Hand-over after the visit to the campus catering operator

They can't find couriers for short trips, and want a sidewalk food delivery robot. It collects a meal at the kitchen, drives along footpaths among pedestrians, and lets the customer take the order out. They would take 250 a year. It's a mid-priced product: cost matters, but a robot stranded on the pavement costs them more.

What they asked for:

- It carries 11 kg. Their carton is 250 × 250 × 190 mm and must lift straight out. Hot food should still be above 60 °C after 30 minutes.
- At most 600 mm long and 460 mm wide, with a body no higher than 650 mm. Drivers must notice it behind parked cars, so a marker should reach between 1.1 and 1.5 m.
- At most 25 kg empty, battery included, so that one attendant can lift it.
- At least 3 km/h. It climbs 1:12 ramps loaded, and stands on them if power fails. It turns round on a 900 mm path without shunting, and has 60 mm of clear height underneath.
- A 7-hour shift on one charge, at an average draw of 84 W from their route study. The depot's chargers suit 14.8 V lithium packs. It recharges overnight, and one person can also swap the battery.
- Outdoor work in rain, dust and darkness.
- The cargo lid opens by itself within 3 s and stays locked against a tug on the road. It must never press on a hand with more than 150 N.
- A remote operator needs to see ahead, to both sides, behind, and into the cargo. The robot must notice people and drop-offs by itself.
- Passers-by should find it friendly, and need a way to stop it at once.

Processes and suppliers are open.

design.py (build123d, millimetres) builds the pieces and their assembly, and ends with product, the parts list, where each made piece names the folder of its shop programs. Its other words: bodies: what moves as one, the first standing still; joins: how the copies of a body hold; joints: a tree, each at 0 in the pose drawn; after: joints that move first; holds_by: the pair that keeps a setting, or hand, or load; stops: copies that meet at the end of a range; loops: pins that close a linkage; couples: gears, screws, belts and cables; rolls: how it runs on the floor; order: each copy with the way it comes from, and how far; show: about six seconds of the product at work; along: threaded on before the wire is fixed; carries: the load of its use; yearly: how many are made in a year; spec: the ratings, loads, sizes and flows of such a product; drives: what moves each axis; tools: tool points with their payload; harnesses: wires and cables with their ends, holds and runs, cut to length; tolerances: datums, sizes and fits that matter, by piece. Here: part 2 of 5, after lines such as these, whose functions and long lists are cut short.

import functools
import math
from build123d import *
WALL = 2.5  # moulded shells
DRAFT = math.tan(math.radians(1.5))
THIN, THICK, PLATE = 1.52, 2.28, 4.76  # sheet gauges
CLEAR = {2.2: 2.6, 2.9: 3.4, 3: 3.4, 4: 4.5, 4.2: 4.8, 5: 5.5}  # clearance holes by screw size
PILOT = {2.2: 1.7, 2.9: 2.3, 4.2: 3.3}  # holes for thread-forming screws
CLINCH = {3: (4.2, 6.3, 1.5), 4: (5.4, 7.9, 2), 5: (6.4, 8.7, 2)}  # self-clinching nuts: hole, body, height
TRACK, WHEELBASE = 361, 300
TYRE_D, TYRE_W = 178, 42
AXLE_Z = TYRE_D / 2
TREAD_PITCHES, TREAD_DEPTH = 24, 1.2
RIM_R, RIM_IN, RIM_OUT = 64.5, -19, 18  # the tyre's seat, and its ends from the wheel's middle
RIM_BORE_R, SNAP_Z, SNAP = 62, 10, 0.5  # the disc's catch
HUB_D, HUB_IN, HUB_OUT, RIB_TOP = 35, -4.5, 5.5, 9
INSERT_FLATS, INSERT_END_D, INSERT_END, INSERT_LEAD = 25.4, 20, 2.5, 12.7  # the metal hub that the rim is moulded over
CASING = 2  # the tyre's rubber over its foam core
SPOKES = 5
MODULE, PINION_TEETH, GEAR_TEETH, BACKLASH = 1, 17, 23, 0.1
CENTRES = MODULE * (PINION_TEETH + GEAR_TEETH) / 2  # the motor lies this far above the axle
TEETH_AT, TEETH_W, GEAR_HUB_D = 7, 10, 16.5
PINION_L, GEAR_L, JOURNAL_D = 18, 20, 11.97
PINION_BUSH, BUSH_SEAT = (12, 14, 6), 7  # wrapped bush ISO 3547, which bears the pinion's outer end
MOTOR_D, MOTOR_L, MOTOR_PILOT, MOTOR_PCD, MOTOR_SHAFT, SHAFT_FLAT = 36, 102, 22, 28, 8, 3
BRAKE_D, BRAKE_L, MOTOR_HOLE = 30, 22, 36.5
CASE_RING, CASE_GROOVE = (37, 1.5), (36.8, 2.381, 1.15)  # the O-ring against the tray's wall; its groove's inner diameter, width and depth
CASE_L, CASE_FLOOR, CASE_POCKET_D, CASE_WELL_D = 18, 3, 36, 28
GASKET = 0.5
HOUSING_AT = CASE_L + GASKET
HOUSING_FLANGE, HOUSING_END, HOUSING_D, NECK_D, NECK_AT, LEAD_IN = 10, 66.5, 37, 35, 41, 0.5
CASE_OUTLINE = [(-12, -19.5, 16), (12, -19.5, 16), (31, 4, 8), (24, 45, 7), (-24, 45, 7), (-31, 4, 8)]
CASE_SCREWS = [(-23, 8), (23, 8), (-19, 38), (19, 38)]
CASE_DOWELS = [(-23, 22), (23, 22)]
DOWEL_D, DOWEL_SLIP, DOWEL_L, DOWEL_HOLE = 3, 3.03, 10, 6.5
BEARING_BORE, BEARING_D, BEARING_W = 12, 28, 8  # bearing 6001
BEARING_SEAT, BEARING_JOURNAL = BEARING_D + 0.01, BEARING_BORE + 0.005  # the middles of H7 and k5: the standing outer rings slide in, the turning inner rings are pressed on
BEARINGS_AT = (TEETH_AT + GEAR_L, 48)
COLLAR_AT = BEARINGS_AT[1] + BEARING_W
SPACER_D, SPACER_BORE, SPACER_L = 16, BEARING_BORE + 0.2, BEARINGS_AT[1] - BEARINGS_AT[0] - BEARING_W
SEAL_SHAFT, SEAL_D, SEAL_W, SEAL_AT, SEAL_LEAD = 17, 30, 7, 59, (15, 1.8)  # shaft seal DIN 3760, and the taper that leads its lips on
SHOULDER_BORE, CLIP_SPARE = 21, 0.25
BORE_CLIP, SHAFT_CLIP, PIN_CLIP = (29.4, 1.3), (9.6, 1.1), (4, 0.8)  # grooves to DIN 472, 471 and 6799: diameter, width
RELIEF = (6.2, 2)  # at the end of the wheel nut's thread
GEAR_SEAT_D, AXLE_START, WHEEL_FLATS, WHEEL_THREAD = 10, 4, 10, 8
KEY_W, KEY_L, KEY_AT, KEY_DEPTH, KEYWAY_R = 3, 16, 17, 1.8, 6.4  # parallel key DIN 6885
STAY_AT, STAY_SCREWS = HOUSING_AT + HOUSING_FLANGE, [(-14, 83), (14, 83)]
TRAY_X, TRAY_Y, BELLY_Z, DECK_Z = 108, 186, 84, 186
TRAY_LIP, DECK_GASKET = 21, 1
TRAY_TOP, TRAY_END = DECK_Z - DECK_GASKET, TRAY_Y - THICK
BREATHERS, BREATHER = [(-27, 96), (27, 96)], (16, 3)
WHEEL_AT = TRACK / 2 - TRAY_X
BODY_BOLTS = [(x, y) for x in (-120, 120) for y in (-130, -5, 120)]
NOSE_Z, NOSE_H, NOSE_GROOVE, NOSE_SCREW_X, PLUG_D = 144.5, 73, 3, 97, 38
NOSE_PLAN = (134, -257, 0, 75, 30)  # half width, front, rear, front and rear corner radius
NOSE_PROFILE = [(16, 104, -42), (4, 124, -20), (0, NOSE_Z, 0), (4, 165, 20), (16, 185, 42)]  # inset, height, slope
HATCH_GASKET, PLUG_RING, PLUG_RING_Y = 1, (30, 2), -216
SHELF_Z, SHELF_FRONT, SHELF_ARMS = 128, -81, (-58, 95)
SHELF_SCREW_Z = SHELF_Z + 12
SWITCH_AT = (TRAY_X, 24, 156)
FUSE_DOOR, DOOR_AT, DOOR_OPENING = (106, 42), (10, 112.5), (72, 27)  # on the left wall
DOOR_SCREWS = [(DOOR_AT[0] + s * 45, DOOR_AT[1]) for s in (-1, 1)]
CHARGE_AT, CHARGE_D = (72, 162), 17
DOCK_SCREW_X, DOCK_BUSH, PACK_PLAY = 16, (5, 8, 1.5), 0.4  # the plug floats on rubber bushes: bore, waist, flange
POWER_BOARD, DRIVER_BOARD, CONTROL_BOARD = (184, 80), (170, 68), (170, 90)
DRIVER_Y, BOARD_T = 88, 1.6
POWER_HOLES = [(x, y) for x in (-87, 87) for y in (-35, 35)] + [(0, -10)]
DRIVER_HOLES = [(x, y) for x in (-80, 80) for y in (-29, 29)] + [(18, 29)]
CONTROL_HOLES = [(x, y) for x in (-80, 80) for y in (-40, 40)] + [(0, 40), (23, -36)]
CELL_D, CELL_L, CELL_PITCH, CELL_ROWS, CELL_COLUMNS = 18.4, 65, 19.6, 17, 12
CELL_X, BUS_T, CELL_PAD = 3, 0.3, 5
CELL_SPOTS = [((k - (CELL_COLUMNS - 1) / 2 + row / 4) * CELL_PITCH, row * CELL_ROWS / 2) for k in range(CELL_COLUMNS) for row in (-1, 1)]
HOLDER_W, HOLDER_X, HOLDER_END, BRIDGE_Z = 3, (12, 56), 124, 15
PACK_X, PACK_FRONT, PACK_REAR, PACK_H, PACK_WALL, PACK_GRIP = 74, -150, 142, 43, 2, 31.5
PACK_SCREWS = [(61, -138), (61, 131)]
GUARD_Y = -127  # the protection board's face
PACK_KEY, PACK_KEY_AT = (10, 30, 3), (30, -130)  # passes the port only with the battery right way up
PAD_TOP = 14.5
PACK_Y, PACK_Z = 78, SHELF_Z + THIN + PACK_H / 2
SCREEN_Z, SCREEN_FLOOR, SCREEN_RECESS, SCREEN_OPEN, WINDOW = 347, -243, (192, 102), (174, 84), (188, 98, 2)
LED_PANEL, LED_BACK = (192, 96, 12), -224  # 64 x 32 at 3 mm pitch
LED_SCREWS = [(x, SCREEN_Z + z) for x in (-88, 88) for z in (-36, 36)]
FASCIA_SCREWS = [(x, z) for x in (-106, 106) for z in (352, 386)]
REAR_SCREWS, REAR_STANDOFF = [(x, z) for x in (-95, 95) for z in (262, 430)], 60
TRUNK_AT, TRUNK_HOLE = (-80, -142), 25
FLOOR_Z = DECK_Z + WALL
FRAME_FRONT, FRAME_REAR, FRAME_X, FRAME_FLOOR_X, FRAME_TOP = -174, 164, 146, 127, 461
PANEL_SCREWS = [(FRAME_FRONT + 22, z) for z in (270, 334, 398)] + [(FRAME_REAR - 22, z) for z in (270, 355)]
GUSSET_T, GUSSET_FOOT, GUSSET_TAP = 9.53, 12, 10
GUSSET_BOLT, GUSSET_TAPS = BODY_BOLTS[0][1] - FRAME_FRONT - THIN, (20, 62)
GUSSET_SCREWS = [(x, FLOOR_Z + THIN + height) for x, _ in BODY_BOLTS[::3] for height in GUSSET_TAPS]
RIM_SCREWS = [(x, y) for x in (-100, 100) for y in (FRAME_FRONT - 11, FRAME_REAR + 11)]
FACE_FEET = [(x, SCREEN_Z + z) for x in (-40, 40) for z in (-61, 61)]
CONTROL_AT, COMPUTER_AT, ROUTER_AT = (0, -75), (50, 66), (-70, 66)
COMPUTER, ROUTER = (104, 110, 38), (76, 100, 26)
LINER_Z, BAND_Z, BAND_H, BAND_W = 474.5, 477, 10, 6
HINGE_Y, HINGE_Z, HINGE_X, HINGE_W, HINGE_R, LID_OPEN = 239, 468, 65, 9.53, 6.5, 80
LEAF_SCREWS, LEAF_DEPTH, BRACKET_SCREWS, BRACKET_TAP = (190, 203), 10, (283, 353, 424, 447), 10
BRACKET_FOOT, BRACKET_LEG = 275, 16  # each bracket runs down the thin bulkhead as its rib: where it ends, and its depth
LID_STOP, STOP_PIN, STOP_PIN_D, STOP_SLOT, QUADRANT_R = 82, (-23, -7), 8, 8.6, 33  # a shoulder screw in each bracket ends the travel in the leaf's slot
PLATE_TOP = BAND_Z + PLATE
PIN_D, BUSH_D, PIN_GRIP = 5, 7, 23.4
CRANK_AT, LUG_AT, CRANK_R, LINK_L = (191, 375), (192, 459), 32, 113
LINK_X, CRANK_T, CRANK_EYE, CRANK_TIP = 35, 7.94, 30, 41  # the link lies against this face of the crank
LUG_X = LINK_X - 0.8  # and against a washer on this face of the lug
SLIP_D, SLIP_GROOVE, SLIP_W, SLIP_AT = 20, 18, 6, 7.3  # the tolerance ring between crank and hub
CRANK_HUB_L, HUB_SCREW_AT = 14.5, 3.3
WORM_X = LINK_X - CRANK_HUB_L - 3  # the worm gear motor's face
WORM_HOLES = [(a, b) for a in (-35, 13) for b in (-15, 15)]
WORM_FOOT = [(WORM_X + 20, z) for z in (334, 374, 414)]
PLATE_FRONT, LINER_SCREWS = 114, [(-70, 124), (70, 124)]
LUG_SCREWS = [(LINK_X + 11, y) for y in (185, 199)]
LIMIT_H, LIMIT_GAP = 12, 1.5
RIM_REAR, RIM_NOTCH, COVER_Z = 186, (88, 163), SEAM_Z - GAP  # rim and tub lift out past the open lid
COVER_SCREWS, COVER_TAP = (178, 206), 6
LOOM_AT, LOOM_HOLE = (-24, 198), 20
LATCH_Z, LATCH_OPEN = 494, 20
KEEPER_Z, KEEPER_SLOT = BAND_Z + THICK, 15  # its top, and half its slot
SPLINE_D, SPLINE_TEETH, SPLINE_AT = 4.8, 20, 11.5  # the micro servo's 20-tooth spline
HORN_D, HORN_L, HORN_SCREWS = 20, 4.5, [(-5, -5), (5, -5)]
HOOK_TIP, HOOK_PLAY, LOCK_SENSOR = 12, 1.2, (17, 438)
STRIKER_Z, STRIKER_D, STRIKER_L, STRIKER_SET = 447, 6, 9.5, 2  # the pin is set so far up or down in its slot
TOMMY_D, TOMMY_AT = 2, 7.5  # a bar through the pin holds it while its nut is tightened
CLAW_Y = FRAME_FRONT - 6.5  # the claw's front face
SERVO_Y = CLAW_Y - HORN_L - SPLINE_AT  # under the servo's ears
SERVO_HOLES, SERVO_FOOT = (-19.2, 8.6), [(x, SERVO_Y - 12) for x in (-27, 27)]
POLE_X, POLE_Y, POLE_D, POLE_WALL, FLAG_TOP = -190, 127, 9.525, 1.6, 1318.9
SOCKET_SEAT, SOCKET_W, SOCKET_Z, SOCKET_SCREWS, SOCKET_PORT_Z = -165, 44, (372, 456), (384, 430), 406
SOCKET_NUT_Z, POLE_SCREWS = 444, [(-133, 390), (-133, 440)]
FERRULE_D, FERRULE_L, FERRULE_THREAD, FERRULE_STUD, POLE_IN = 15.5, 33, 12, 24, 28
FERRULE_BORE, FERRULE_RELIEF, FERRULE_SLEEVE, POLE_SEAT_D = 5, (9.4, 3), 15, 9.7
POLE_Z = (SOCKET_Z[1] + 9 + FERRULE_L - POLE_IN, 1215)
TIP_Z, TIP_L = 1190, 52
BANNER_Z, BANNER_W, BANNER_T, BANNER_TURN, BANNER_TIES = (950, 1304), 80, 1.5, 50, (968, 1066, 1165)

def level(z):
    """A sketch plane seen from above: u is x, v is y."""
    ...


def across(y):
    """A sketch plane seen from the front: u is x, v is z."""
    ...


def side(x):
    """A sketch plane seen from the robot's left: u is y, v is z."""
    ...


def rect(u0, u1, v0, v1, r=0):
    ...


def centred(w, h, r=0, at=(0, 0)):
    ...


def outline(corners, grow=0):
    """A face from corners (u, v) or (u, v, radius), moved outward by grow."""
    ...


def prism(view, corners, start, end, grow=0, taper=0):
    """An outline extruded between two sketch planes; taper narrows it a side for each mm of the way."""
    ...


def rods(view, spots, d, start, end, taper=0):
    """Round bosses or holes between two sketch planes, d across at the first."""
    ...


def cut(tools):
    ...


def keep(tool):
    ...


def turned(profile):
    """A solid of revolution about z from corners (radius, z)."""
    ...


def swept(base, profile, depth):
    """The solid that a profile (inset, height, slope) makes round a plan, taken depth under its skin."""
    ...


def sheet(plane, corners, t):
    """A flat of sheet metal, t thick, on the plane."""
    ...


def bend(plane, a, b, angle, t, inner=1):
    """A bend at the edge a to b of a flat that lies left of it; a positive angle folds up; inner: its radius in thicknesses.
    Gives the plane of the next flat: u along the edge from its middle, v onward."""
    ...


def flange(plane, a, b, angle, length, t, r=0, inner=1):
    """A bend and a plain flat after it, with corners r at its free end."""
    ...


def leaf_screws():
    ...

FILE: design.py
# ======== Chassis nose; turned round, the same moulding is the battery hatch


def nose_screws():
    return [(-NOSE_SCREW_X, NOSE_Z), (NOSE_SCREW_X, NOSE_Z)]


@functools.cache
def nose_form(depth):
    groove = prism(across, centred(300, 2.5, 0, (0, NOSE_Z)), -TRAY_Y + 3, -270, depth, -DRAFT / 2).fuse(*rods(across, nose_screws(), PLUG_D + 2 * depth, -205, -270, -DRAFT))
    with BuildPart() as form:
        add(swept(NOSE_PLAN, NOSE_PROFILE, depth))
        keep(prism(across, centred(300, NOSE_H, 0, (0, NOSE_Z)), -TRAY_Y + 2, -270, -depth, DRAFT))
        cut(groove - swept(NOSE_PLAN, NOSE_PROFILE, NOSE_GROOVE + depth))
        cut(rods(across, nose_screws(), PLUG_D - 6 + 2 * depth, -TRAY_Y - WALL + depth, -265, -DRAFT))
    return form.part


def make_nose():
    with BuildPart() as part:
        add(nose_form(0))
        ribs = [prism(level, [(x - 0.7, -TRAY_Y + 3), (x + 0.7, -TRAY_Y + 3), (x + 1.5, -265), (x - 1.5, -265)], 100, 190) for x, _ in nose_screws()]
        cut(nose_form(WALL) - ribs)
        keep(prism(level, rect(-150, 150, -270, -TRAY_Y), 100, 190))
        cut(rods(across, nose_screws(), CLEAR[5] + 0.5, -TRAY_Y + 1, -TRAY_Y - 4))
    return part.part


def make_nose_plug():
    """A sleeve down to the floor of the nose's well, held by an O-ring."""
    spot, floor, (bore, cord) = [(NOSE_SCREW_X, NOSE_Z)], -TRAY_Y - WALL, PLUG_RING
    with BuildPart() as part:
        add(rods(across, spot, PLUG_D - 6.5, floor, -265, -DRAFT))
        keep(swept(NOSE_PLAN, NOSE_PROFILE, -0.8))
        cut(across(PLUG_RING_Y) * Pos(*spot[0]) * turned(rect(bore / 2 + 0.02, PLUG_D, -0.7 * cord, 0.7 * cord)))
        cut(rods(across, spot, bore - 3, floor + 1, -265)[0] & swept(NOSE_PLAN, NOSE_PROFILE, 1.4))
        under_cap = swept(NOSE_PLAN, NOSE_PROFILE, 0.6) - swept(NOSE_PLAN, NOSE_PROFILE, NOSE_GROOVE)
        cut([prism(across, centred(8, 5, 0, (NOSE_SCREW_X, NOSE_Z + s * (bore / 2 + 3))), -220, -265) & under_cap for s in (1, -1)])  # pry notches
    return part.part


# ======== Wheels, about their own axes; +z points outward


def tyre_form(depth):
    crown, shoulder = (TYRE_D / 2 - depth, 0), (79 - depth * 0.55, TYRE_W / 2 - 2.3 - depth * 0.84)
    with BuildPart() as form:
        with BuildSketch(Plane.XZ):
            with BuildLine():
                tread = ThreePointArc((shoulder[0], -shoulder[1]), crown, shoulder)
                outer = TangentArc(tread @ 1, (RIM_R - 0.3, -RIM_IN - depth), tangent=tread % 1)
                inner = TangentArc(tread @ 0, (RIM_R + 0.3, RIM_IN + depth), tangent=-(tread % 0))
                Line(outer @ 1, inner @ 1)
            make_face()
        revolve(axis=Axis.Z)
    return form.part


def zigzag(low, high, phase):
    turns = [(k + phase) * math.pi / TREAD_PITCHES for k in range(2 * TREAD_PITCHES)]
    return [((low, high)[k % 2] * math.cos(a), (low, high)[k % 2] * math.sin(a)) for k, a in enumerate(turns)]


def tyre_room():
    """The hollow of the casing, open toward the rim."""
    crown, shoulder, bead = (TYRE_D / 2 - CASING - TREAD_DEPTH, 0), (77, TYRE_W / 2 - 2.5 - CASING), -RIM_IN - CASING
    with BuildPart() as room:
        with BuildSketch(Plane.XZ):
            with BuildLine():
                tread = ThreePointArc((shoulder[0], -shoulder[1]), crown, shoulder)
                outer = TangentArc(tread @ 1, (RIM_R + 0.3 * bead / RIM_IN, bead), tangent=tread % 1)
                inner = TangentArc(tread @ 0, (RIM_R - 0.3 * bead / RIM_IN, -bead), tangent=-(tread % 0))
                Line(outer @ 1, inner @ 1)
            make_face()
        revolve(axis=Axis.Z)
    return room.part


def make_tyre_core():  # firm closed-cell foam, about 40 N a mm under the tread: the wheel's spring
    return plain(tyre_room())


def make_tyre():
    with BuildPart() as part:
        add(tyre_form(0))
        cut(tyre_room())
        for s, phase in ((1, 0.3), (-1, 1.3)):
            groove = prism(level, zigzag(85.2, 88.3, phase), s * 2, s * 25) - prism(level, zigzag(83.9, 87.6, phase), s * 2, s * 25)
            cut(groove - tyre_form(TREAD_DEPTH))
            cut(turned([(77.5, s * 18.4), (78.7, s * 17.8), (78.7, s * 22), (77.5, s * 22)]))  # the line round the side wall
    return part.part


def rim_windows():
    """Through the web, so that the mould's core forms the disc's catches."""
    catch = RIM_BORE_R + SNAP + 0.1
    room = turned([(RIM_BORE_R - 5, RIM_IN - 3), (catch + 0.3, RIM_IN - 3), (catch, SNAP_Z + 0.7), (RIM_BORE_R, SNAP_Z + 1.5), (RIM_BORE_R - 3, SNAP_Z + 1.5)])
    window = room & prism(side, [(-8.7, RIM_OUT), (-11, RIM_IN - 4), (11, RIM_IN - 4), (8.7, RIM_OUT)], 50, 70)
    return [window.rotate(Axis.Z, 360 * k / SPOKES) for k in range(SPOKES)]


def double_d():
    """The hole for the axle's flats, as the corners of a broach."""
    r, facets = BEARING_BORE / 2 + 0.03, 16
    end = math.asin((WHEEL_FLATS / 2 + 0.03) / r)
    return [(s * r * math.sin(end * (2 * k / facets - 1)), s * r * math.cos(end * (2 * k / facets - 1))) for s in (1, -1) for k in range(facets + 1)]


def insert_blank():
    r, z0, z1 = INSERT_END_D / 2, HUB_IN + INSERT_END, HUB_OUT - INSERT_END
    ends = turned([(0, HUB_IN), (r, HUB_IN), (r, z0, 0.4), (r + 1, z0), (r + 1, z1), (r, z1, 0.4), (r, HUB_OUT), (0, HUB_OUT)])
    return prism(level, hexagon(INSERT_FLATS), z0, z1) + ends


def make_hub_insert():
    """The wheel nut clamps this against the axle's shoulder."""
    with BuildPart() as part:
        add(insert_blank())
        cut([prism(level, double_d(), HUB_IN, HUB_OUT), bar_stock([(INSERT_LEAD, HUB_IN), (INSERT_LEAD - 4, HUB_IN + 2)])])
    return part.part


def make_rim():
    seat, hub = RIM_R - 0.3 * RIM_OUT / -RIM_IN, HUB_D / 2
    barrel = [(RIM_BORE_R + 0.3, RIM_IN - 2), (RIM_R + 2, RIM_IN - 2), (RIM_R + 2, RIM_IN - 0.9), (RIM_R + 0.3, RIM_IN), (seat, RIM_OUT), (RIM_BORE_R + 0.2, RIM_OUT),
              (RIM_BORE_R - 0.2, 0)]
    web = [(hub + 0.2, 0), (hub, RIB_TOP + 0.5), (hub - 2.5, RIB_TOP + 0.5), (hub - 2.7, HUB_OUT), (0, HUB_OUT), (0, HUB_IN), (hub, HUB_IN), (hub + 0.2, -3), (RIM_BORE_R - 0.2, -3)]
    with BuildPart() as part:
        add(turned(barrel + web))
        with PolarLocations(0, 2 * SPOKES, 90 / SPOKES):
            add(prism(level, rect(hub - 1, RIM_BORE_R + 1, -1.1, 1.1), -0.5, RIB_TOP, 0, DRAFT))
        cut([*rim_windows(), insert_blank()])
    return part.part


def barb():
    """The outside of the disc's snap tabs."""
    r = RIM_BORE_R - 0.15
    return [(r - 0.2, SNAP_Z - 4), (RIM_BORE_R + SNAP, SNAP_Z - 0.4), (RIM_BORE_R + SNAP, SNAP_Z + 0.6), (r, SNAP_Z + 1.5), (r + 0.1, RIM_OUT)]


def make_wheel_disc():
    top = RIM_OUT + 2
    skirt = turned([(RIM_BORE_R - 1.6, RIM_OUT), (RIM_BORE_R - 1.4, barb()[0][1]), *barb()])
    spoke = [(13, -3, 1), (52, -6, 2), (52, 6, 2), (13, 3, 1)]
    with BuildPart() as part:
        add(turned([(0, RIM_OUT), (RIM_R - 1, RIM_OUT), (RIM_R - 1, top - 0.4), (RIM_R - 3, top + 0.8), (RIM_R - 5, top + 0.8), (RIM_R - 6, top), (10, top),
                    (9, top + 0.8), (0, top + 0.8)]))
        with PolarLocations(0, SPOKES):
            add(skirt & prism(side, [(-8, RIM_OUT + 1), (-7, 0), (7, 0), (8, RIM_OUT + 1)], 50, 70))
            add(prism(level, spoke, top, top + 0.8, 1) - prism(level, spoke, top, top + 0.8, -0.6))
    return part.part


# ======== Flag


def make_pole_socket():
    (z0, z1), spot = SOCKET_Z, [(POLE_X, POLE_Y)]
    y0, y1, out = POLE_Y - SOCKET_W / 2, POLE_Y + SOCKET_W / 2, POLE_X - 17
    with BuildPart() as part:
        add(prism(level, [(SOCKET_SEAT, y0), (SOCKET_SEAT, y1), (out, y1, 14), (out, y0, 14)], z0, z1))
        fillet([e for e in part.edges().group_by(Axis.Z)[0] if e.center().X < SOCKET_SEAT - 1], 9)
        fillet([e for e in part.edges().group_by(Axis.Z)[-1] if e.center().X < SOCKET_SEAT - 1], 3)
        add(rods(side, [(POLE_Y, SOCKET_PORT_Z)], 38, out + 6, out - 2, 0.6))  # the round cheek
        room = prism(level, [(SOCKET_SEAT + 9, y0), (SOCKET_SEAT + 9, y1), (out, y1, 14), (out, y0, 14)], z0 + 6, SOCKET_NUT_Z - 2.5, -3)
        bars = [prism(side, centred(SOCKET_W, 9, 0, (POLE_Y, z)), SOCKET_SEAT, SOCKET_SEAT - 16) for z in SOCKET_SCREWS]  # the lamp's plug hangs behind them
        cut(room - bars)
        cut(rods(level, spot, 3, z0 - 1, z0 + 7))  # drain
        cut([prism(side, rect(POLE_Y + u0, POLE_Y + u1, SOCKET_NUT_Z - 0.3, SOCKET_NUT_Z + 6), SOCKET_SEAT, POLE_X - 11)
             for u0, u1 in ((-17, -12), (-9.15, 9.15), (12, 17))])  # the nut's slot
        cut(rods(level, spot, FERRULE_THREAD + 0.5, z1, SOCKET_NUT_Z - 4))
        cut(rods(level, spot, FERRULE_SLEEVE + 0.3, z1, SOCKET_NUT_Z))
        cut(rods(side, [(POLE_Y, z) for z in SOCKET_SCREWS], PILOT[4.2], SOCKET_SEAT, SOCKET_SEAT - 14))
    return part.part


def make_flag_tip():
    seat = POLE_Z[1] - TIP_Z
    with BuildPart() as part:
        add(turned([(POLE_D / 2 + 0.1, 0), (7, 0), (8, 28, 6), (12, 38, 6), (12, TIP_L, 1), (9.1, TIP_L), (9.1, TIP_L - 10), (3.5, TIP_L - 10), (3.5, seat), (POLE_D / 2 + 0.1, seat)]))
    return part.part


def make_banner():
    """Drawn flat: x runs out from the pole's axis, y up from the floor."""
    (z0, z1), edge = BANNER_Z, POLE_D / 2
    with BuildPart() as part:
        extrude(outline([(edge, z0, 3), (BANNER_W, z0, 14), (BANNER_W, z1, 22), (18, z1, 10), (18, TIP_Z + 6, 10), (edge, TIP_Z - 12, 4)]), amount=BANNER_T)
        with Locations([(edge + 5, z) for z in BANNER_TIES]):
            Hole(2)
    return part.part


# ======== Wheel drive: z runs out along the axle from the tray's wall, y points up


def motor_screws(circle=MOTOR_PCD):
    return [(circle / 2 * math.cos(a), CENTRES + circle / 2 * math.sin(a)) for a in (math.radians(45 + 90 * k) for k in range(4))]


def gear_room(start, end):
    return rods(level, [(0, CENTRES)], CASE_POCKET_D, start, end) + rods(level, [(0, 0)], CASE_WELL_D, start, end)


def make_gear_case():
    """It takes 7 g of EP gear grease, NLGI 1, before the housing closes it."""
    with BuildPart() as part:
        extrude(outline(CASE_OUTLINE), amount=CASE_L)
        cut(gear_room(CASE_FLOOR, CASE_L))
        cut(Pos(0, CENTRES) * turned(rect(CASE_GROOVE[0] / 2, CASE_GROOVE[0] / 2 + CASE_GROOVE[1], 0, CASE_GROOVE[2])))
        with Locations(level(CASE_L)):
            with Locations((0, CENTRES)):
                Hole(MOTOR_PILOT / 2)
            with Locations(motor_screws()):
                Hole(CLEAR[3] / 2)
            with Locations(CASE_SCREWS):
                Hole(CLEAR[5] / 2)
            with Locations(CASE_DOWELS):
                Hole(DOWEL_D / 2, DOWEL_HOLE)
    return part.part


def make_case_gasket():
    with BuildPart() as part:
        extrude(outline(CASE_OUTLINE), amount=GASKET)
        cut(gear_room(0, GASKET))
        with Locations(CASE_SCREWS):
            Hole(CLEAR[5] / 2 + 0.25)
        with Locations(CASE_DOWELS):
            Hole(DOWEL_D / 2 + 0.2)
    return part.part


def make_bearing_housing():
    r, groove, clip, bush = BEARING_SEAT / 2, BORE_CLIP[0] / 2, COLLAR_AT + CLIP_SPARE, PINION_BUSH[1]
    with BuildPart() as part:
        extrude(level(HOUSING_AT) * outline(CASE_OUTLINE), amount=HOUSING_FLANGE)
        add(bar_stock([(HOUSING_D, STAY_AT), (HOUSING_D, NECK_AT), (NECK_D, NECK_AT), (NECK_D, HOUSING_END)]))
        cut(turned([(0, HOUSING_AT), (SHOULDER_BORE / 2, HOUSING_AT), (SHOULDER_BORE / 2, BEARINGS_AT[0]), (r, BEARINGS_AT[0]), (r, clip), (groove, clip),
                    (groove, clip + BORE_CLIP[1]), (r, clip + BORE_CLIP[1]), (r, SEAL_AT - LEAD_IN), (r + LEAD_IN, SEAL_AT), (SEAL_D / 2, SEAL_AT),
                    (SEAL_D / 2, HOUSING_END), (0, HOUSING_END)]))
        chamfer(part.edges().group_by(Axis.Z)[-1], LEAD_IN)
        cut(Pos(0, CENTRES, HOUSING_AT) * bar_stock([(bush + 2 * LEAD_IN, 0), (bush, LEAD_IN), (bush, BUSH_SEAT)]))
        cut(rods(level, CASE_SCREWS, CLEAR[5], HOUSING_AT, STAY_AT) + rods(level, CASE_DOWELS, DOWEL_SLIP, HOUSING_AT, HOUSING_AT + DOWEL_HOLE))
    return part.part


def axle_profile(stock=0):
    """Diameters along the stub axle, from the wheel nut to the gear; stock: what the seats of seal and bearings keep for grinding."""
    end, seat, c = WHEEL_AT + RIM_OUT - 1, WHEEL_AT + HUB_OUT - 0.5, LEAD_IN
    hub, start, gear, land, journal = WHEEL_AT + HUB_IN, BEARINGS_AT[0] + 0.5, GEAR_SEAT_D - 0.02, SEAL_SHAFT + stock, BEARING_JOURNAL + stock
    return [(WHEEL_THREAD - 1.6, end), (WHEEL_THREAD, end - 0.8), (WHEEL_THREAD, seat), (BEARING_BORE - 2 * c, seat), (BEARING_BORE, seat - c), (BEARING_BORE, hub),
            (SEAL_LEAD[0], hub), (land, hub - SEAL_LEAD[1]), (land, COLLAR_AT + 1.2), (SPACER_D, COLLAR_AT), (journal, COLLAR_AT), (journal, start + c),
            (BEARING_BORE - 2 * c, start), (gear, start), (gear, AXLE_START + c), (gear - 2 * c, AXLE_START)]


def bar_stock(profile):
    """A turned piece from its (diameter, z) corners."""
    return turned([(0, profile[0][1]), *[(d / 2, z) for d, z in profile], (0, profile[-1][1])])


def make_stub_axle():
    seat = WHEEL_AT + HUB_OUT - 0.5
    with BuildPart() as part:
        add(bar_stock(axle_profile()))
        cut(turned(rect(SHAFT_CLIP[0] / 2, GEAR_SEAT_D, TEETH_AT - CLIP_SPARE - SHAFT_CLIP[1], TEETH_AT - CLIP_SPARE)))
        cut(turned(rect(RELIEF[0] / 2, WHEEL_THREAD, seat, seat + RELIEF[1])))
        cut([prism(level, rect(s * WHEEL_FLATS / 2, s * 9, -9, 9), WHEEL_AT + HUB_IN, seat) for s in (1, -1)])
        with BuildSketch(across(GEAR_SEAT_D / 2)):
            with Locations((0, KEY_AT)):
                SlotOverall(KEY_L + 0.2, KEY_W, rotation=90)
        extrude(amount=KEY_DEPTH, mode=Mode.SUBTRACT)
    return part.part


def teeth(count, phase):
    """An involute spur gear's outline at 20 degrees, with a tooth at the angle phase."""
    pitch, pressure = MODULE * count / 2, math.radians(20)
    base, tip, root = pitch * math.cos(pressure), pitch + MODULE, pitch - 1.25 * MODULE

    def at(r, k, s):
        roll = math.acos(min(base / r, 1))
        half = (math.pi * MODULE - BACKLASH) / (4 * pitch) + math.tan(pressure) - pressure - math.tan(roll) + roll
        a = math.radians(phase) + k * math.tau / count + s * half
        return r * math.cos(a), r * math.sin(a)

    edges = []
    for k in range(count):
        edges += [Edge.make_line(at(root, k, -1), at(base, k, -1)), Edge.make_three_point_arc(*(at(r, k, -1) for r in (base, pitch, tip))),
                  Edge.make_three_point_arc(*(at(tip, k, s) for s in (-1, 0, 1))), Edge.make_three_point_arc(*(at(r, k, 1) for r in (tip, pitch, base))),
                  Edge.make_line(at(base, k, 1), at(root, k, 1)), Edge.make_line(at(root, k, 1), at(root, k + 1, -1))]
    return Face(Wire(edges))


def gear_blank(count, hub, length):
    extrude(teeth(count, 0), amount=TEETH_W)
    add(bar_stock([(hub, TEETH_W), (hub, length - LEAD_IN), (hub - 2 * LEAD_IN, length)]))


def d_bore(length):
    """The hole for a gear motor's shaft and its flat."""
    return rods(level, [(0, 0)], MOTOR_SHAFT + 0.02, 0, length)[0] - prism(level, rect(SHAFT_FLAT + 0.02, MOTOR_SHAFT, -MOTOR_SHAFT, MOTOR_SHAFT), 0, length)


def make_pinion():
    """The flat drives it, and retaining compound takes up the play."""
    with BuildPart() as part:
        gear_blank(PINION_TEETH, JOURNAL_D, PINION_L)
        cut([d_bore(PINION_L), bar_stock([(MOTOR_SHAFT + 0.6, 0), (MOTOR_SHAFT - 2.4, 1.5)])])
    return part.part


def make_axle_gear():
    with BuildPart() as part:
        gear_blank(GEAR_TEETH, GEAR_HUB_D, GEAR_L)
        cut(bar_stock([(GEAR_SEAT_D + 0.6, 0), (GEAR_SEAT_D, 0.3), (GEAR_SEAT_D, GEAR_L - 0.3), (GEAR_SEAT_D + 0.6, GEAR_L)]))
        cut(prism(level, rect(0, KEYWAY_R, -KEY_W / 2, KEY_W / 2), 0, GEAR_L))
    return part.part


def make_bearing_spacer():
    with BuildPart() as part:
        with Locations((0, 0, SPACER_L / 2)):
            Cylinder(SPACER_D / 2, SPACER_L)
        Hole(SPACER_BORE / 2)
    return part.part


def make_axle_stay():
    """A strut from under the case screws to the top of the tray's wall."""
    half, wide, angle = 24, 30, 50
    slant = (STAY_AT - 3 * THICK * (1 - math.cos(math.radians(angle)))) / math.sin(math.radians(angle))
    knee = STAY_SCREWS[0][1] - 9 - 3 * THICK * math.sin(math.radians(angle)) - slant * math.cos(math.radians(angle))
    with BuildPart() as part:
        with BuildSketch(level(STAY_AT)):
            add(outline([(-wide, 1, 3), (wide, 1, 3), (half, knee - 6), (half, knee), (-half, knee), (-half, knee - 6)]))
            Circle(HOUSING_D / 2 + 0.5, mode=Mode.SUBTRACT)
        extrude(amount=THICK)
        strut = flange(level(STAY_AT), (half, knee), (-half, knee), -angle, slant, THICK)
        flange(strut, (half, slant), (-half, slant), angle, 16, THICK, 4)
        cut(rods(level, STAY_SCREWS, CLEAR[5] + 0.5, -1, THICK + 1) + rods(level, CASE_SCREWS, CLEAR[5], STAY_AT, STAY_AT + THICK))
    return part.part


# ======== Chassis


def board_spots():
    """The standoffs of the power board and of the two motor drivers."""
    return POWER_HOLES + [(s * x, s * (y - DRIVER_Y)) for s in (1, -1) for x, y in DRIVER_HOLES]


def switch_screws():
    return [(SWITCH_AT[1] + d, SWITCH_AT[2]) for d in (-26, 26)]


def on_wall(spots):
    """Places of a wheel drive, on the tray's side wall."""
    return [(s * WHEELBASE / 2 + u, AXLE_Z + v) for s in (1, -1) for u, v in spots]


def make_chassis_tray(bored=True):
    """A channel; the end plates are welded on all round, so that it is tight."""
    t = THICK
    half, rise = TRAY_X - 2 * t, TRAY_TOP - BELLY_Z - 4 * t
    with BuildPart() as part:
        sheet(level(BELLY_Z), centred(2 * half, 2 * TRAY_END), t)
        for s in (1, -1):
            wall = flange(level(BELLY_Z), (s * half, -s * TRAY_END), (s * half, s * TRAY_END), 90, rise, t)
            flange(wall, (TRAY_END, rise), (-TRAY_END, rise), -90, TRAY_LIP - t, t, 5)
        cut(rods(side, on_wall(CASE_SCREWS + STAY_SCREWS), CLINCH[5][0], -TRAY_X - 1, TRAY_X + 1))
        cut(rods(side, [(y, SHELF_SCREW_Z) for y in SHELF_ARMS], CLEAR[4] + 0.5, -TRAY_X - 1, TRAY_X + 1))
        for spots, d in (([SWITCH_AT[1:]], 33), ([CHARGE_AT], CHARGE_D + 0.2), (switch_screws() + DOOR_SCREWS, CLINCH[4][0])):
            cut(rods(side, spots, d, 100, TRAY_X + 1))
        cut(prism(side, centred(*DOOR_OPENING, 5, DOOR_AT), 100, TRAY_X + 1))
        cut(rods(level, BODY_BOLTS, CLINCH[5][0], TRAY_TOP - t - 1, DECK_Z) + rods(level, board_spots(), CLINCH[3][0], BELLY_Z - 1, BELLY_Z + t + 1))
        if bored:
            cut(rods(side, on_wall([(0, CENTRES)]), MOTOR_HOLE, -TRAY_X - 1, TRAY_X + 1))
    return part.part


def end_plate():
    half = [(TRAY_X, BELLY_Z, 2 * THICK), (TRAY_X, TRAY_TOP - 5), (TRAY_X + 4, TRAY_TOP - THICK), (TRAY_X + 4, TRAY_TOP)]
    extrude(outline(half + [(-c[0], *c[1:]) for c in half[::-1]]), amount=THICK)
    cut(rods(level, nose_screws(), CLINCH[5][0], 0, THICK))


def battery_port(grow=0):
    half, low, high = PACK_X + 1 + grow, PACK_Z - PACK_H / 2 - 0.8 - grow, PACK_Z + PACK_H / 2 + 0.8 + grow
    left, right, notch = (*(PACK_KEY_AT[0] + s * (PACK_KEY[0] / 2 + 1.5 + grow) for s in (1, -1)), high + PACK_KEY[2])
    return [(-half, low, 1.5), (half, low, 1.5), (half, high, 1.5), (left, high, 1), (left, notch, 1), (right, notch, 1), (right, high, 1), (-half, high, 1.5)]


def make_front_plate():
    with BuildPart() as part:
        end_plate()
        cut([prism(level, centred(*BREATHER, 1.2, spot), 0, THICK) for spot in BREATHERS])
    return part.part


def make_rear_plate():
    with BuildPart() as part:
        end_plate()
        cut(prism(level, battery_port(), 0, THICK))
    return part.part


def make_deck_gasket():
    with BuildPart() as part:
        with BuildSketch():
            RectangleRounded(2 * (TRAY_X + TRAY_LIP), 2 * TRAY_Y + 8, 5)
            RectangleRounded(2 * TRAY_X, 2 * TRAY_END - 10, 3, mode=Mode.SUBTRACT)
            with Locations(BODY_BOLTS):
                Circle(3.5, mode=Mode.SUBTRACT)
        extrude(amount=DECK_GASKET)
    return part.part


def door_blank(t):
    extrude(outline(centred(*FUSE_DOOR, 6, DOOR_AT)), amount=t)
    cut(rods(level, DOOR_SCREWS, CLEAR[4], 0, t))


def make_fuse_door():
    with BuildPart() as part:
        door_blank(THICK)
    return part.part


def make_door_gasket():
    with BuildPart() as part:
        door_blank(HATCH_GASKET)
        cut(prism(level, centred(*DOOR_OPENING, 5, DOOR_AT), 0, HATCH_GASKET))
    return part.part


def dock_screws():
    return [(-DOCK_SCREW_X, PACK_Z), (DOCK_SCREW_X, PACK_Z)]


def make_battery_rail():
    t, base, arm, tab = THIN, level(SHELF_Z), 11, DOCK_SCREW_X + 8
    guide, wall, front, waist = PACK_X + PACK_PLAY - t, TRAY_X - THICK - 2 * t, SHELF_FRONT + 2 * t, PACK_X - 5
    tabs = [(wall, SHELF_ARMS[0] - arm, SHELF_ARMS[0] + arm), (guide, SHELF_ARMS[0] + 18, SHELF_ARMS[1] - 18), (wall, SHELF_ARMS[1] - arm, SHELF_ARMS[1] + arm)]
    edge = [(tab, front), (tab, SHELF_ARMS[0] - arm), *[c for x, y0, y1 in tabs for c in ((waist, y0), (x, y0), (x, y1), (waist, y1))][1:], (waist, TRAY_Y - 4, 4)]
    with BuildPart() as part:
        sheet(base, edge + [(-c[0], *c[1:]) for c in edge[::-1]], t)
        for (x, y0, y1), height in zip(tabs, (17, PACK_H + PACK_PLAY - 2 * t, 17)):
            for a, b in (((x, y0), (x, y1)), ((-x, y1), (-x, y0))):
                upright = flange(base, a, b, 90, height, t, 3 * (x == wall))
                if x == guide:
                    flange(upright, ((y1 - y0) / 2, height), ((y0 - y1) / 2, height), 90, 7, t, 3)  # holds the battery down
        flange(base, (-tab, front), (tab, front), 90, 31, t, 3)
        cut([prism(level, rect(s * 8, s * 52, -40, 75, 8), SHELF_Z - 1, SHELF_Z + 3) for s in (1, -1)])
        cut(rods(side, [(y, SHELF_SCREW_Z) for y in SHELF_ARMS], CLINCH[4][0], -TRAY_X, TRAY_X))
        cut(rods(across, dock_screws(), CLINCH[4][0], SHELF_FRONT - 1, SHELF_FRONT + 3) + [prism(across, centred(18, 10.6, 1, (0, PACK_Z)), SHELF_FRONT - 1, SHELF_FRONT + 3)])
    return part.part

def make_hatch_gasket():
    with BuildPart() as part:
        with BuildSketch():
            RectangleRounded(2 * TRAY_X, NOSE_H + 2, 2)
            with Locations((0, -NOSE_Z)):
                add(outline(battery_port(1)), mode=Mode.SUBTRACT)
            with GridLocations(2 * NOSE_SCREW_X, 0, 2, 1):
                Circle(3.5, mode=Mode.SUBTRACT)
        extrude(amount=HATCH_GASKET)
    return part.part


def bare_board(size, holes):
    with BuildPart() as part:
        with BuildSketch():
            Rectangle(*size)
            with Locations(holes):
                Circle(1.6, mode=Mode.SUBTRACT)
        extrude(amount=BOARD_T)
    return part.part


def make_power_board():
    return bare_board(POWER_BOARD, POWER_HOLES)


def make_motor_driver():
    return bare_board(DRIVER_BOARD, DRIVER_HOLES)


def make_control_board():
    return bare_board(CONTROL_BOARD, CONTROL_HOLES)


# ======== Battery


@functools.cache
def pack_form(depth):
    floor = depth - PACK_H / 2
    with BuildPart() as form:
        add(prism(level, rect(-PACK_X, PACK_X, PACK_FRONT, PACK_REAR, 6), 0, floor, -depth, DRAFT))
        cut(rods(level, [(-x, y) for x, y in PACK_SCREWS], 6.4 + 2 * depth, depth - PACK_WALL, floor - 1, -DRAFT))
    return form.part


def boss_cores():
    return rods(level, PACK_SCREWS, 3, -10, -PACK_H / 2, -DRAFT / 2)


def make_battery_shell():
    """The lower half; turned over, the same moulding is the upper."""
    floor, stop = PACK_WALL - PACK_H / 2, TRAY_Y + HATCH_GASKET - PACK_Y
    with BuildPart() as part:
        add(pack_form(0))
        add(prism(level, rect(-46, 46, PACK_REAR - 20, PACK_REAR + PACK_GRIP, 12), 0, -3)
            - prism(level, rect(-36, 36, PACK_REAR - 20, PACK_REAR + PACK_GRIP - 11, 6), 0, -3))  # the grip
        cut(pack_form(PACK_WALL))
        add(rods(level, PACK_SCREWS, 5.6, 0, floor - 0.5, -DRAFT / 2))
        add([prism(level, rect(-50, 50, s * (HOLDER_END + 0.3), s * (HOLDER_END + 1.7)), floor - 0.5, floor + 3) for s in (1, -1)])
        add([prism(level, centred(1.2, 200, 0, (s * (x + d), 0)), floor - 0.5, floor + 1.5) for s in (1, -1) for x in HOLDER_X for d in (-0.8, HOLDER_W + 0.8)])
        add([prism(level, rect(s * (CELL_X + CELL_L + 0.7), s * (PACK_X - 1.5), y - 0.7, y + 0.7), floor - 0.5, floor + 12, 0, DRAFT / 2) for s in (1, -1) for y in (-100, -35, 35, 100)])
        add(prism(level, rect(-50, 50, stop, stop + 1.8), 0.5 - PACK_H / 2, -4 - PACK_H / 2, 0, DRAFT / 2))  # meets the tray before the plug bottoms
        add([prism(level, rect(x - 0.7, x + 0.7, y0, y1), floor - 0.5, floor + 7, 0, DRAFT / 2) for x in (-48, -20, 20, 48)
             for y0, y1 in ((GUARD_Y + 0.1, -HOLDER_END - 0.3), (GUARD_Y - 9, GUARD_Y - BOARD_T - 0.1))])  # slots for the protection board, which take the plug's force
        cut(boss_cores() + rods(level, PACK_SCREWS, PILOT[2.9] + 0.05, 0, -8.5, DRAFT / 2.5) + rods(level, [(-x, y) for x, y in PACK_SCREWS], CLEAR[2.9], 1, -3))
        cut(prism(across, [(-10.2, 1), (10.2, 1), (9.7, -6), (-9.7, -6)], PACK_FRONT - 1, PACK_FRONT + 4))
    return part.part


def make_battery_key():
    with BuildPart() as part:
        extrude(outline(centred(*PACK_KEY[:2], 3)), amount=PACK_KEY[2])
    return part.part


def make_cell_holder():
    with BuildPart() as part:
        with BuildSketch():
            RectangleRounded(2 * HOLDER_END, PACK_H - 2 * PACK_WALL - 0.4, 3)
            with Locations(CELL_SPOTS):
                Circle(CELL_D / 2 + 0.05, mode=Mode.SUBTRACT)
        extrude(amount=HOLDER_W)
    return part.part


def make_cell_pad():
    """Keeps the pack's two terminal plates apart, and the balance wire off their edges."""
    with BuildPart() as part:
        extrude(outline(rect(-119, -8, -PAD_TOP, PAD_TOP, 3)), amount=CELL_PAD)
    return part.part


def bus_plate(rear):
    """A strip over both rows of cells, with a tab that is soldered to the protection board."""
    with BuildPart() as part:
        extrude(outline([*rear, (-119, 14, 2), (-119, 6), (GUARD_Y, 6), (GUARD_Y, -6), (-119, -6), (-119, -14, 2)]), amount=BUS_T)
    return part.part


def make_series_plate():
    return bus_plate([(119, -14, 2), (119, 14, 2)])


def make_terminal_plate():
    return bus_plate([(-11, -14, 2), (2, 14, 2)])


def make_bridge_plate():
    top, half = level(BRIDGE_Z), CELL_X - 2 * BUS_T
    with BuildPart() as part:
        sheet(top, rect(-half, half, 11, 119), BUS_T)
        for s, a, b in ((1, (half, 11), (half, 119)), (-1, (-half, 119), (-half, 11))):
            sheet(bend(top, a, b, -90, BUS_T), [(-s * 54, 0), (s * 54, 0), (s * 67, 29, 2), (-s * 54, 29, 2)], BUS_T)
    return part.part


# ======== Frame inside the body


def computer_spots():
    return [(COMPUTER_AT[0] + sx * (COMPUTER[0] / 2 + 5), COMPUTER_AT[1] + sy * 42) for sx in (-1, 1) for sy in (-1, 1)]


def router_spots():
    return [(ROUTER_AT[0] + sx * (ROUTER[0] / 2 + 5), ROUTER_AT[1] + sy * 36) for sx in (-1, 1) for sy in (-1, 1)]


def deck_spots():
    return [(CONTROL_AT[0] + x, CONTROL_AT[1] + y) for x, y in CONTROL_HOLES] + computer_spots() + router_spots()


def bracket_screws():
    return [(s * (HINGE_X - HINGE_W / 2 - 1), z) for s in (-1, 1) for z in BRACKET_SCREWS]


def make_body_frame():
    t, base = THIN, level(FLOOR_Z)
    z0, half, top = FLOOR_Z + 2 * t, FRAME_X - 2 * t, FRAME_TOP - 2 * t
    low, high, tab = 248 - z0, 451 - z0, (84, 116)
    edge = [(FRAME_FLOOR_X, 0), (FRAME_FLOOR_X, 224 - z0), (half - 3, low - 4), (half - 3, low), (half, low), (half, high), (half - 3, high), (half - 6, high + 4),
            (tab[1], high + 4), (tab[1], top - z0), (tab[0], top - z0), (tab[0], high + 4)]
    with BuildPart() as part:
        sheet(base, rect(-FRAME_FLOOR_X, FRAME_FLOOR_X, FRAME_FRONT + 2 * t, FRAME_REAR - 2 * t), t)
        for s, y in ((1, FRAME_REAR - 2 * t), (-1, FRAME_FRONT + 2 * t)):
            wall = bend(base, (s * FRAME_FLOOR_X, y), (-s * FRAME_FLOOR_X, y), 90, t)
            sheet(wall, edge + [(-u, v) for u, v in edge[::-1]], t)
            flange(wall, (half, low), (half, high), 90, 26, t, 3)
            flange(wall, (-half, high), (-half, low), 90, 26, t, 3)
            flange(wall, (tab[1], top - z0), (tab[0], top - z0), -90, 18, t, 4)
            flange(wall, (-tab[0], top - z0), (-tab[1], top - z0), -90, 18, t, 4)
        front, rear = (FRAME_FRONT - 1, FRAME_FRONT + 3), (FRAME_REAR + 1, FRAME_REAR - 3)
        cut([prism(across, rect(x0, x1, 200, 244, 8), *wall)
             for wall, spans in ((front, ((-114, -52), (-44, 30), (38, 114))), (rear, ((-114, -68), (-60, 30), (38, 114)))) for x0, x1 in spans])  # cable ways
        cut([prism(across, rect(s * 84, s * 124, 275, 425, 10), *front) for s in (1, -1)] + [prism(across, rect(-52, 52, 305, 390, 10), *front)])
        cut([prism(across, rect(s * 78, s * 132, 280, 380, 10), *rear) for s in (1, -1)])
        cut(rods(across, FACE_FEET, CLEAR[4] + 0.5, *front) + [prism(across, centred(4.4, 4.4 + 2 * STRIKER_SET, 2, (0, STRIKER_Z)), *front)])
        cut(rods(across, WORM_FOOT + bracket_screws() + REAR_SCREWS, CLEAR[4], *rear) + rods(across, POLE_SCREWS, CLEAR[4] + 1, *rear))
        cut([hole for wall in (front, rear) for hole in rods(across, GUSSET_SCREWS, CLEAR[4], *wall)] + rods(across, [LOCK_SENSOR], CLINCH[3][0], *front))
        cut(rods(side, PANEL_SCREWS, CLEAR[4.2] + 0.5, -FRAME_X - 1, FRAME_X + 1) + rods(level, RIM_SCREWS, CLINCH[4][0], FRAME_TOP - 3, FRAME_TOP + 1))
        for spots, d in ((BODY_BOLTS, CLEAR[5] + 1), (deck_spots(), CLINCH[3][0]), ([TRUNK_AT], TRUNK_HOLE + 9)):
            cut(rods(level, spots, d, FLOOR_Z - 1, FLOOR_Z + 3))
    return part.part


def make_frame_gusset():
    """Drawn flat about the corner between bulkhead and floor. It bridges the cable ways, and stands on a body bolt."""
    bolt, top, screws = GUSSET_BOLT, GUSSET_TAPS[1] + 7, [(height, GUSSET_T / 2) for height in GUSSET_TAPS]
    with BuildPart() as part:
        extrude(outline([(0, 0, 2.5), (bolt + 10, 0, 1), (bolt + 10, GUSSET_FOOT, 2), (bolt - 10, GUSSET_FOOT, 3), (16, top, 3), (0, top, 1)]), amount=GUSSET_T)
        cut(rods(across, [(bolt, GUSSET_T / 2)], CLEAR[5], -1, GUSSET_FOOT + 1))
        cut(rods(side, screws, 4, 0, GUSSET_TAP) + rods(side, screws, 3.3, GUSSET_TAP, GUSSET_TAP + 2.5))
    return part.part


def face_plane():
    return Plane((0, LED_BACK, SCREEN_Z), x_dir=(-1, 0, 0), z_dir=(0, 1, 0))


def make_face_bracket():
    t, (u0, u1), v = THIN, (28, 52), 47
    edge = [(u0, 3 - v), (u0, -v), (u1, -v), (u1, 3 - v), (96, 3 - v, 4), (96, -4, 3), (114, -4, 4), (114, 47, 4), (u1 + 6, 47), (u1 + 3, v - 3), (u1, v - 3), (u1, v),
            (u0, v), (u0, v - 3)]
    leg = FRAME_FRONT - LED_BACK - 4 * t
    with BuildPart() as part:
        sheet(face_plane(), edge + [(-c[0], *c[1:]) for c in edge[::-1]], t)
        for s in (1, -1):
            for a, b in ((u1, u0), (-u0, -u1)):
                post = flange(face_plane(), (s * a, s * v), (s * b, s * v), 90, leg, t)
                flange(post, ((u1 - u0) / 2, leg), ((u0 - u1) / 2, leg), -90, 17, t, 4)
        cut(prism(across, centred(156, 56, 8, (0, SCREEN_Z)), LED_BACK - 1, LED_BACK + 3))
        cut(rods(across, LED_SCREWS, CLEAR[3], LED_BACK - 1, LED_BACK + 3) + rods(across, FASCIA_SCREWS, CLEAR[4.2] + 0.5, LED_BACK - 1, LED_BACK + 3))
        cut(rods(across, FACE_FEET, CLINCH[4][0], FRAME_FRONT + 1, FRAME_FRONT - 3))
    return part.part


def make_pole_bracket():
    """Backs the socket, and takes the pole's moment past the side panel to the rear bulkhead."""
    t, x, (z0, z1) = PLATE, SOCKET_SEAT + WALL, (SOCKET_SCREWS[0] - 9, SOCKET_SCREWS[1] + 18)
    inner = 1.5
    knee = FRAME_REAR - inner * t
    with BuildPart() as part:
        sheet(side(x), [(POLE_Y - 16, z0, 4), (knee, z0), (knee, z1), (POLE_Y - 16, z1, 4)], t)
        flange(side(x), (knee, z0), (knee, z1), 90, 27, t, 4, inner)
        cut(rods(side, [(POLE_Y, z) for z in SOCKET_SCREWS], CLEAR[4.2], x, x + t) + rods(side, [(POLE_Y, SOCKET_PORT_Z)], 16, x, x + t))
        cut(rods(across, POLE_SCREWS, 4, FRAME_REAR, FRAME_REAR + t))
    return part.part


def ferrule_profile():
    return [(FERRULE_THREAD - 2.4, -FERRULE_STUD), (FERRULE_THREAD, 1.2 - FERRULE_STUD), (FERRULE_THREAD, 0), (FERRULE_D, 0), (FERRULE_D, FERRULE_L - 1), (FERRULE_D - 2, FERRULE_L)]


def make_pole_ferrule():
    with BuildPart() as part:
        add(bar_stock(ferrule_profile()))
        cut(turned(rect(FERRULE_RELIEF[0] / 2, FERRULE_D, -FERRULE_RELIEF[1], 0)))
        with Locations((0, 0, FERRULE_L)):
            CounterBoreHole(FERRULE_BORE / 2, POLE_SEAT_D / 2, POLE_IN)
    return part.part


# ======== Hinges, lid drive and latch. Flat pieces are drawn about their pivots.


def make_hinge_leaf():
    pin, end = Vector(STOP_PIN), LEAF_SCREWS[0] - HINGE_Y - 5
    shut = math.degrees(math.atan2(pin.Y, pin.X))
    travel = LID_STOP - math.degrees((STOP_SLOT - STOP_PIN_D) / 2 / pin.length)
    heel = pin.rotate(Axis.Z, LID_STOP + 12).normalized()
    back = heel.rotate(Axis.Z, 90) * HINGE_R
    with BuildPart() as part:
        with BuildSketch() as shape:
            Circle(QUADRANT_R)
            add(outline([(0, HINGE_R), (end, HINGE_R), (end, end), tuple(back - heel * end)[:2], tuple(back)[:2]]), mode=Mode.INTERSECT)
            fillet(shape.vertices().sort_by(Axis.X)[-1], 4)
            Circle(HINGE_R)
            add(outline([(0, HINGE_R - LEAF_DEPTH), (0, HINGE_R), (end, HINGE_R, 1), (end, HINGE_R - LEAF_DEPTH, 3)]))
            SlotArc(CenterArc((0, 0), pin.length, shut - 2, travel + 2, mode=Mode.PRIVATE), STOP_SLOT, mode=Mode.SUBTRACT)
        extrude(amount=HINGE_W)
        Hole(BUSH_D / 2)
        cut(rods(across, [(y - HINGE_Y, HINGE_W / 2) for y in LEAF_SCREWS], 4, HINGE_R - LEAF_DEPTH - 1, HINGE_R + 1))
    return part.part


def make_hinge_bracket():
    root, foot = FRAME_REAR - HINGE_Y, BRACKET_FOOT - HINGE_Z
    with BuildPart() as part:
        with BuildSketch():
            Circle(HINGE_R)
            add(outline([(0, COVER_Z - HINGE_Z), (root, COVER_Z - HINGE_Z, 1), (root, foot, 1), (root + BRACKET_LEG, foot, 3),
                         (root + BRACKET_LEG, -52, 20), (-9, -HINGE_R, 6), (0, -HINGE_R)]))
            with Locations((-47, -15)):
                Circle(9, mode=Mode.SUBTRACT)
        extrude(amount=HINGE_W)
        Hole(BUSH_D / 2)
        cut(rods(level, [STOP_PIN], 6, 0, HINGE_W))
        cut(rods(side, [(z - HINGE_Z, HINGE_W / 2) for z in BRACKET_SCREWS], 4, root, root + BRACKET_TAP))
        cut(rods(side, [(z - HINGE_Z, HINGE_W / 2) for z in BRACKET_SCREWS], 3.3, root, root + BRACKET_TAP + 2.5))
        for d, depth in ((3, COVER_TAP), (2.5, COVER_TAP + 2)):
            cut(rods(across, [(y - HINGE_Y, HINGE_W / 2) for y in COVER_SCREWS], d, COVER_Z - HINGE_Z, COVER_Z - HINGE_Z - depth))
    return part.part


def pin_profile():
    d = PIN_D - 0.03
    return [(d - 1, PIN_GRIP + 2.8), (d, PIN_GRIP + 2.3), (d, 0), (7.5, 0), (7.5, -2)]


def make_hinge_pin():
    with BuildPart() as part:
        add(bar_stock(pin_profile()))
        cut(turned(rect(PIN_CLIP[0] / 2, PIN_D, PIN_GRIP, PIN_GRIP + PIN_CLIP[1])))
    return part.part


def make_hinge_plate():
    with BuildPart() as part:
        extrude(level(BAND_Z) * outline(rect(-80, 80, PLATE_FRONT, 217, 5)), amount=PLATE)
        with Locations(level(PLATE_TOP)):
            with Locations(leaf_screws() + LUG_SCREWS):
                Hole(CLEAR[4] / 2)
            with Locations(LINER_SCREWS):
                Hole(CLINCH[4][0] / 2)
            with Locations(LOOM_AT):
                Hole(LOOM_HOLE / 2 + 3.5)
    return part.part


def make_lid_lug():
    t, base, (y, z) = THICK, level(LINER_Z - THICK), LUG_AT
    knee = LUG_X + t
    with BuildPart() as part:
        sheet(base, [(knee, y - 14), (LINK_X + 18, y - 14, 3), (LINK_X + 18, y + 14, 3), (knee, y + 14)], t)
        flange(base, (knee, y + 14), (knee, y - 14), -90, LINER_Z - 2 * t - z + 7, t, 7)
        cut(rods(level, LUG_SCREWS, CLINCH[4][0], LINER_Z + 1, LINER_Z - 3) + rods(side, [LUG_AT], CLINCH[4][0], LUG_X + 1, LUG_X - 3))
    return part.part


def crank_angle(lid):
    """Where the crank points, in degrees from +y toward +z, with the lid so far open."""
    lug = Vector(HINGE_Y, HINGE_Z) + Vector(LUG_AT[0] - HINGE_Y, LUG_AT[1] - HINGE_Z).rotate(Axis.Z, -lid) - Vector(CRANK_AT)
    return math.degrees(math.atan2(lug.Y, lug.X) - math.acos((lug.length**2 + CRANK_R**2 - LINK_L**2) / (2 * lug.length * CRANK_R)))


def on_crank(r, lid=0):
    a = math.radians(crank_angle(lid))
    return CRANK_AT[0] + r * math.cos(a), CRANK_AT[1] + r * math.sin(a)


def limit_spots():
    return [tuple(round(v, 1) for v in on_crank(CRANK_TIP + LIMIT_GAP + 4, lid)) for lid in (0, LID_OPEN)]


def worm_screws():
    return [(CRANK_AT[0] + b, CRANK_AT[1] + a) for a, b in WORM_HOLES]


def make_motor_bracket():
    t, base, knee, (z0, z1) = THICK, side(WORM_X), FRAME_REAR + 2 * THICK, (324, 424)
    with BuildPart() as part:
        sheet(base, [(knee, z0), (225, z0, 5), (225, z1, 5), (knee, z1)], t)
        flange(base, (knee, z1), (knee, z0), 90, 24, t, 5)
        for spots, d in ((worm_screws(), CLEAR[4]), ([CRANK_AT], 14), (limit_spots(), CLINCH[3][0])):
            cut(rods(side, spots, d, WORM_X - 1, WORM_X + 3))
        cut(rods(across, WORM_FOOT, CLINCH[4][0], FRAME_REAR - 1, FRAME_REAR + 3))
    return part.part


def make_crank():
    with BuildPart() as part:
        with BuildSketch() as shape:
            Circle(CRANK_EYE / 2)
            with Locations((CRANK_TIP / 2, 0)):
                SlotOverall(CRANK_TIP, 14)
            fillet(shape.vertices().filter_by_position(Axis.X, 1, CRANK_EYE / 2), 6)
        extrude(amount=CRANK_T)
        Hole(SLIP_D / 2)
        with Locations((CRANK_R, 0)):
            Hole(2)
    return part.part


def crank_hub_profile():
    d = SLIP_D - 0.06
    return [(d - 2 * LEAD_IN, CRANK_HUB_L), (d, CRANK_HUB_L - LEAD_IN), (d, 0)]


def make_crank_hub():
    with BuildPart() as part:
        add(bar_stock(crank_hub_profile()))
        cut(turned(rect(SLIP_GROOVE / 2, SLIP_D, SLIP_AT, SLIP_AT + SLIP_W + 0.2)))
        cut(d_bore(CRANK_HUB_L))
        cut(rods(side, [(0, HUB_SCREW_AT)], 4, 0, SLIP_D))
    return part.part


def make_lid_link():
    with BuildPart() as part:
        with BuildSketch():
            with Locations((LINK_L / 2, 0)):
                SlotCenterToCenter(LINK_L, 14)
        extrude(amount=PLATE)
        with Locations((0, 0), (LINK_L, 0)):
            Hole(BUSH_D / 2)
    return part.part


def make_servo_bracket():
    t, base, knee = THIN, level(KEEPER_Z), SERVO_Y - 2 * THIN
    with BuildPart() as part:
        sheet(base, [(-34, knee), (-34, SERVO_Y - 19, 4), (34, SERVO_Y - 19, 4), (34, knee)], t)
        flange(base, (34, knee), (-34, knee), 90, 23, t, 5)
        cut(prism(across, centred(23.3, 12.7, 0, (sum(SERVO_HOLES) / 2, LATCH_Z)), SERVO_Y + 1, SERVO_Y - 2))
        cut(rods(across, [(x, LATCH_Z) for x in SERVO_HOLES], PILOT[2.2], SERVO_Y + 1, SERVO_Y - 2) + rods(level, SERVO_FOOT, CLINCH[3][0], KEEPER_Z - 1, KEEPER_Z + 2))
    return part.part


def spline(play=0):
    radii = [SPLINE_D / 2 + play, SPLINE_D / 2 - 0.3 + play] * SPLINE_TEETH
    return [(r * math.cos(k * math.pi / SPLINE_TEETH), r * math.sin(k * math.pi / SPLINE_TEETH)) for k, r in enumerate(radii)]


def make_latch_claw():
    """The hook is undercut, so a pull on the lid draws it in; its round head then comes down on the ends of the keeper's slot and relieves the servo."""
    r = STRIKER_D / 2
    under = STRIKER_Z - LATCH_Z - r
    hook = [(-10, under - 10, 6), (HOOK_TIP, under - 10, 2), (HOOK_TIP, under - 3.5, 1), (STRIKER_D, under - 0.25, 1), (-r - 0.3, under - HOOK_PLAY - 0.5, r)]
    with BuildPart() as part:
        with BuildSketch():
            Circle(round(math.hypot(KEEPER_SLOT, LATCH_Z - KEEPER_Z) - 0.4, 1))
            add(outline([(5, 6, 5), (-5, 6, 5), (-25, -12), (-25, -30), (25, -30), (25, -12)]), mode=Mode.INTERSECT)
            add(outline([(-6, 0), *hook, (-r - 0.3, under + 10, 3), (8, 0)]))
        extrude(amount=THICK, dir=(0, 0, 1))
        cut(rods(level, [(0, 0), *HORN_SCREWS], 2.3, 0, THICK))
    return part.part


def make_claw_keeper():
    with BuildPart() as part:
        extrude(level(BAND_Z) * outline(rect(-44, 44, SERVO_Y - 19, CLAW_Y + 18, 4)), amount=THICK)
        cut(prism(level, rect(-KEEPER_SLOT, KEEPER_SLOT, CLAW_Y - 1.2, CLAW_Y + THICK + 1.2, 0.5), BAND_Z, KEEPER_Z))
        cut(rods(level, SERVO_FOOT, CLEAR[3], BAND_Z, KEEPER_Z))
    return part.part


def striker_profile():
    return [(3.2, -9), (4, -8.6), (4, 0), (STRIKER_D, 0), (STRIKER_D, STRIKER_L)]


def make_striker_pin():
    with BuildPart() as part:
        add(bar_stock(striker_profile()))
        cut(rods(side, [(0, TOMMY_AT)], TOMMY_D, -STRIKER_D, STRIKER_D))
    return part.part


# ======== Standard parts and bought units, to their sizes


def hexagon(flats):
    return [(flats / math.sqrt(3) * math.cos(k * math.pi / 3), flats / math.sqrt(3) * math.sin(k * math.pi / 3)) for k in range(6)]


def plain(solid, *hollows):
    with BuildPart() as part:
        add(solid)
        for hollow in hollows:
            cut(hollow)
    return part.part


def make_ring(bore, d, height):
    return plain(turned(rect(bore / 2, d / 2, 0, height)))


def shank(d, length):
    return [(0, -length), (0.38 * d, -length), (d / 2, 0.12 * d - length), (d / 2, 0)]


@functools.cache
def make_cap_screw(d, length):  # ISO 4762
    head, key = {2: (3.8, 1.5), 3: (5.5, 2.5), 5: (8.5, 4)}[d]
    return plain(turned(shank(d, length) + [(head / 2, 0), (head / 2, 0.9 * d), (head / 2 - 0.1 * d, d), (0, d)]), prism(level, hexagon(key), 0.45 * d, d))


@functools.cache
def make_button_screw(d, length):  # ISO 7380
    return plain(turned(shank(d, length) + [(0.95 * d, 0), (0.95 * d, 0.1 * d), (0.7 * d, 0.4 * d), (0.42 * d, 0.55 * d), (0, 0.55 * d)]),
                 prism(level, hexagon(d / 2 + 0.5), 0.2 * d, d))


@functools.cache
def make_countersunk_screw(d, length):  # ISO 10642
    return plain(turned(shank(d, length)[:3] + [(d / 2, -0.62 * d), (1.12 * d, 0), (0, 0)]), prism(level, hexagon(d / 2 + 0.5), -0.4 * d, 0))
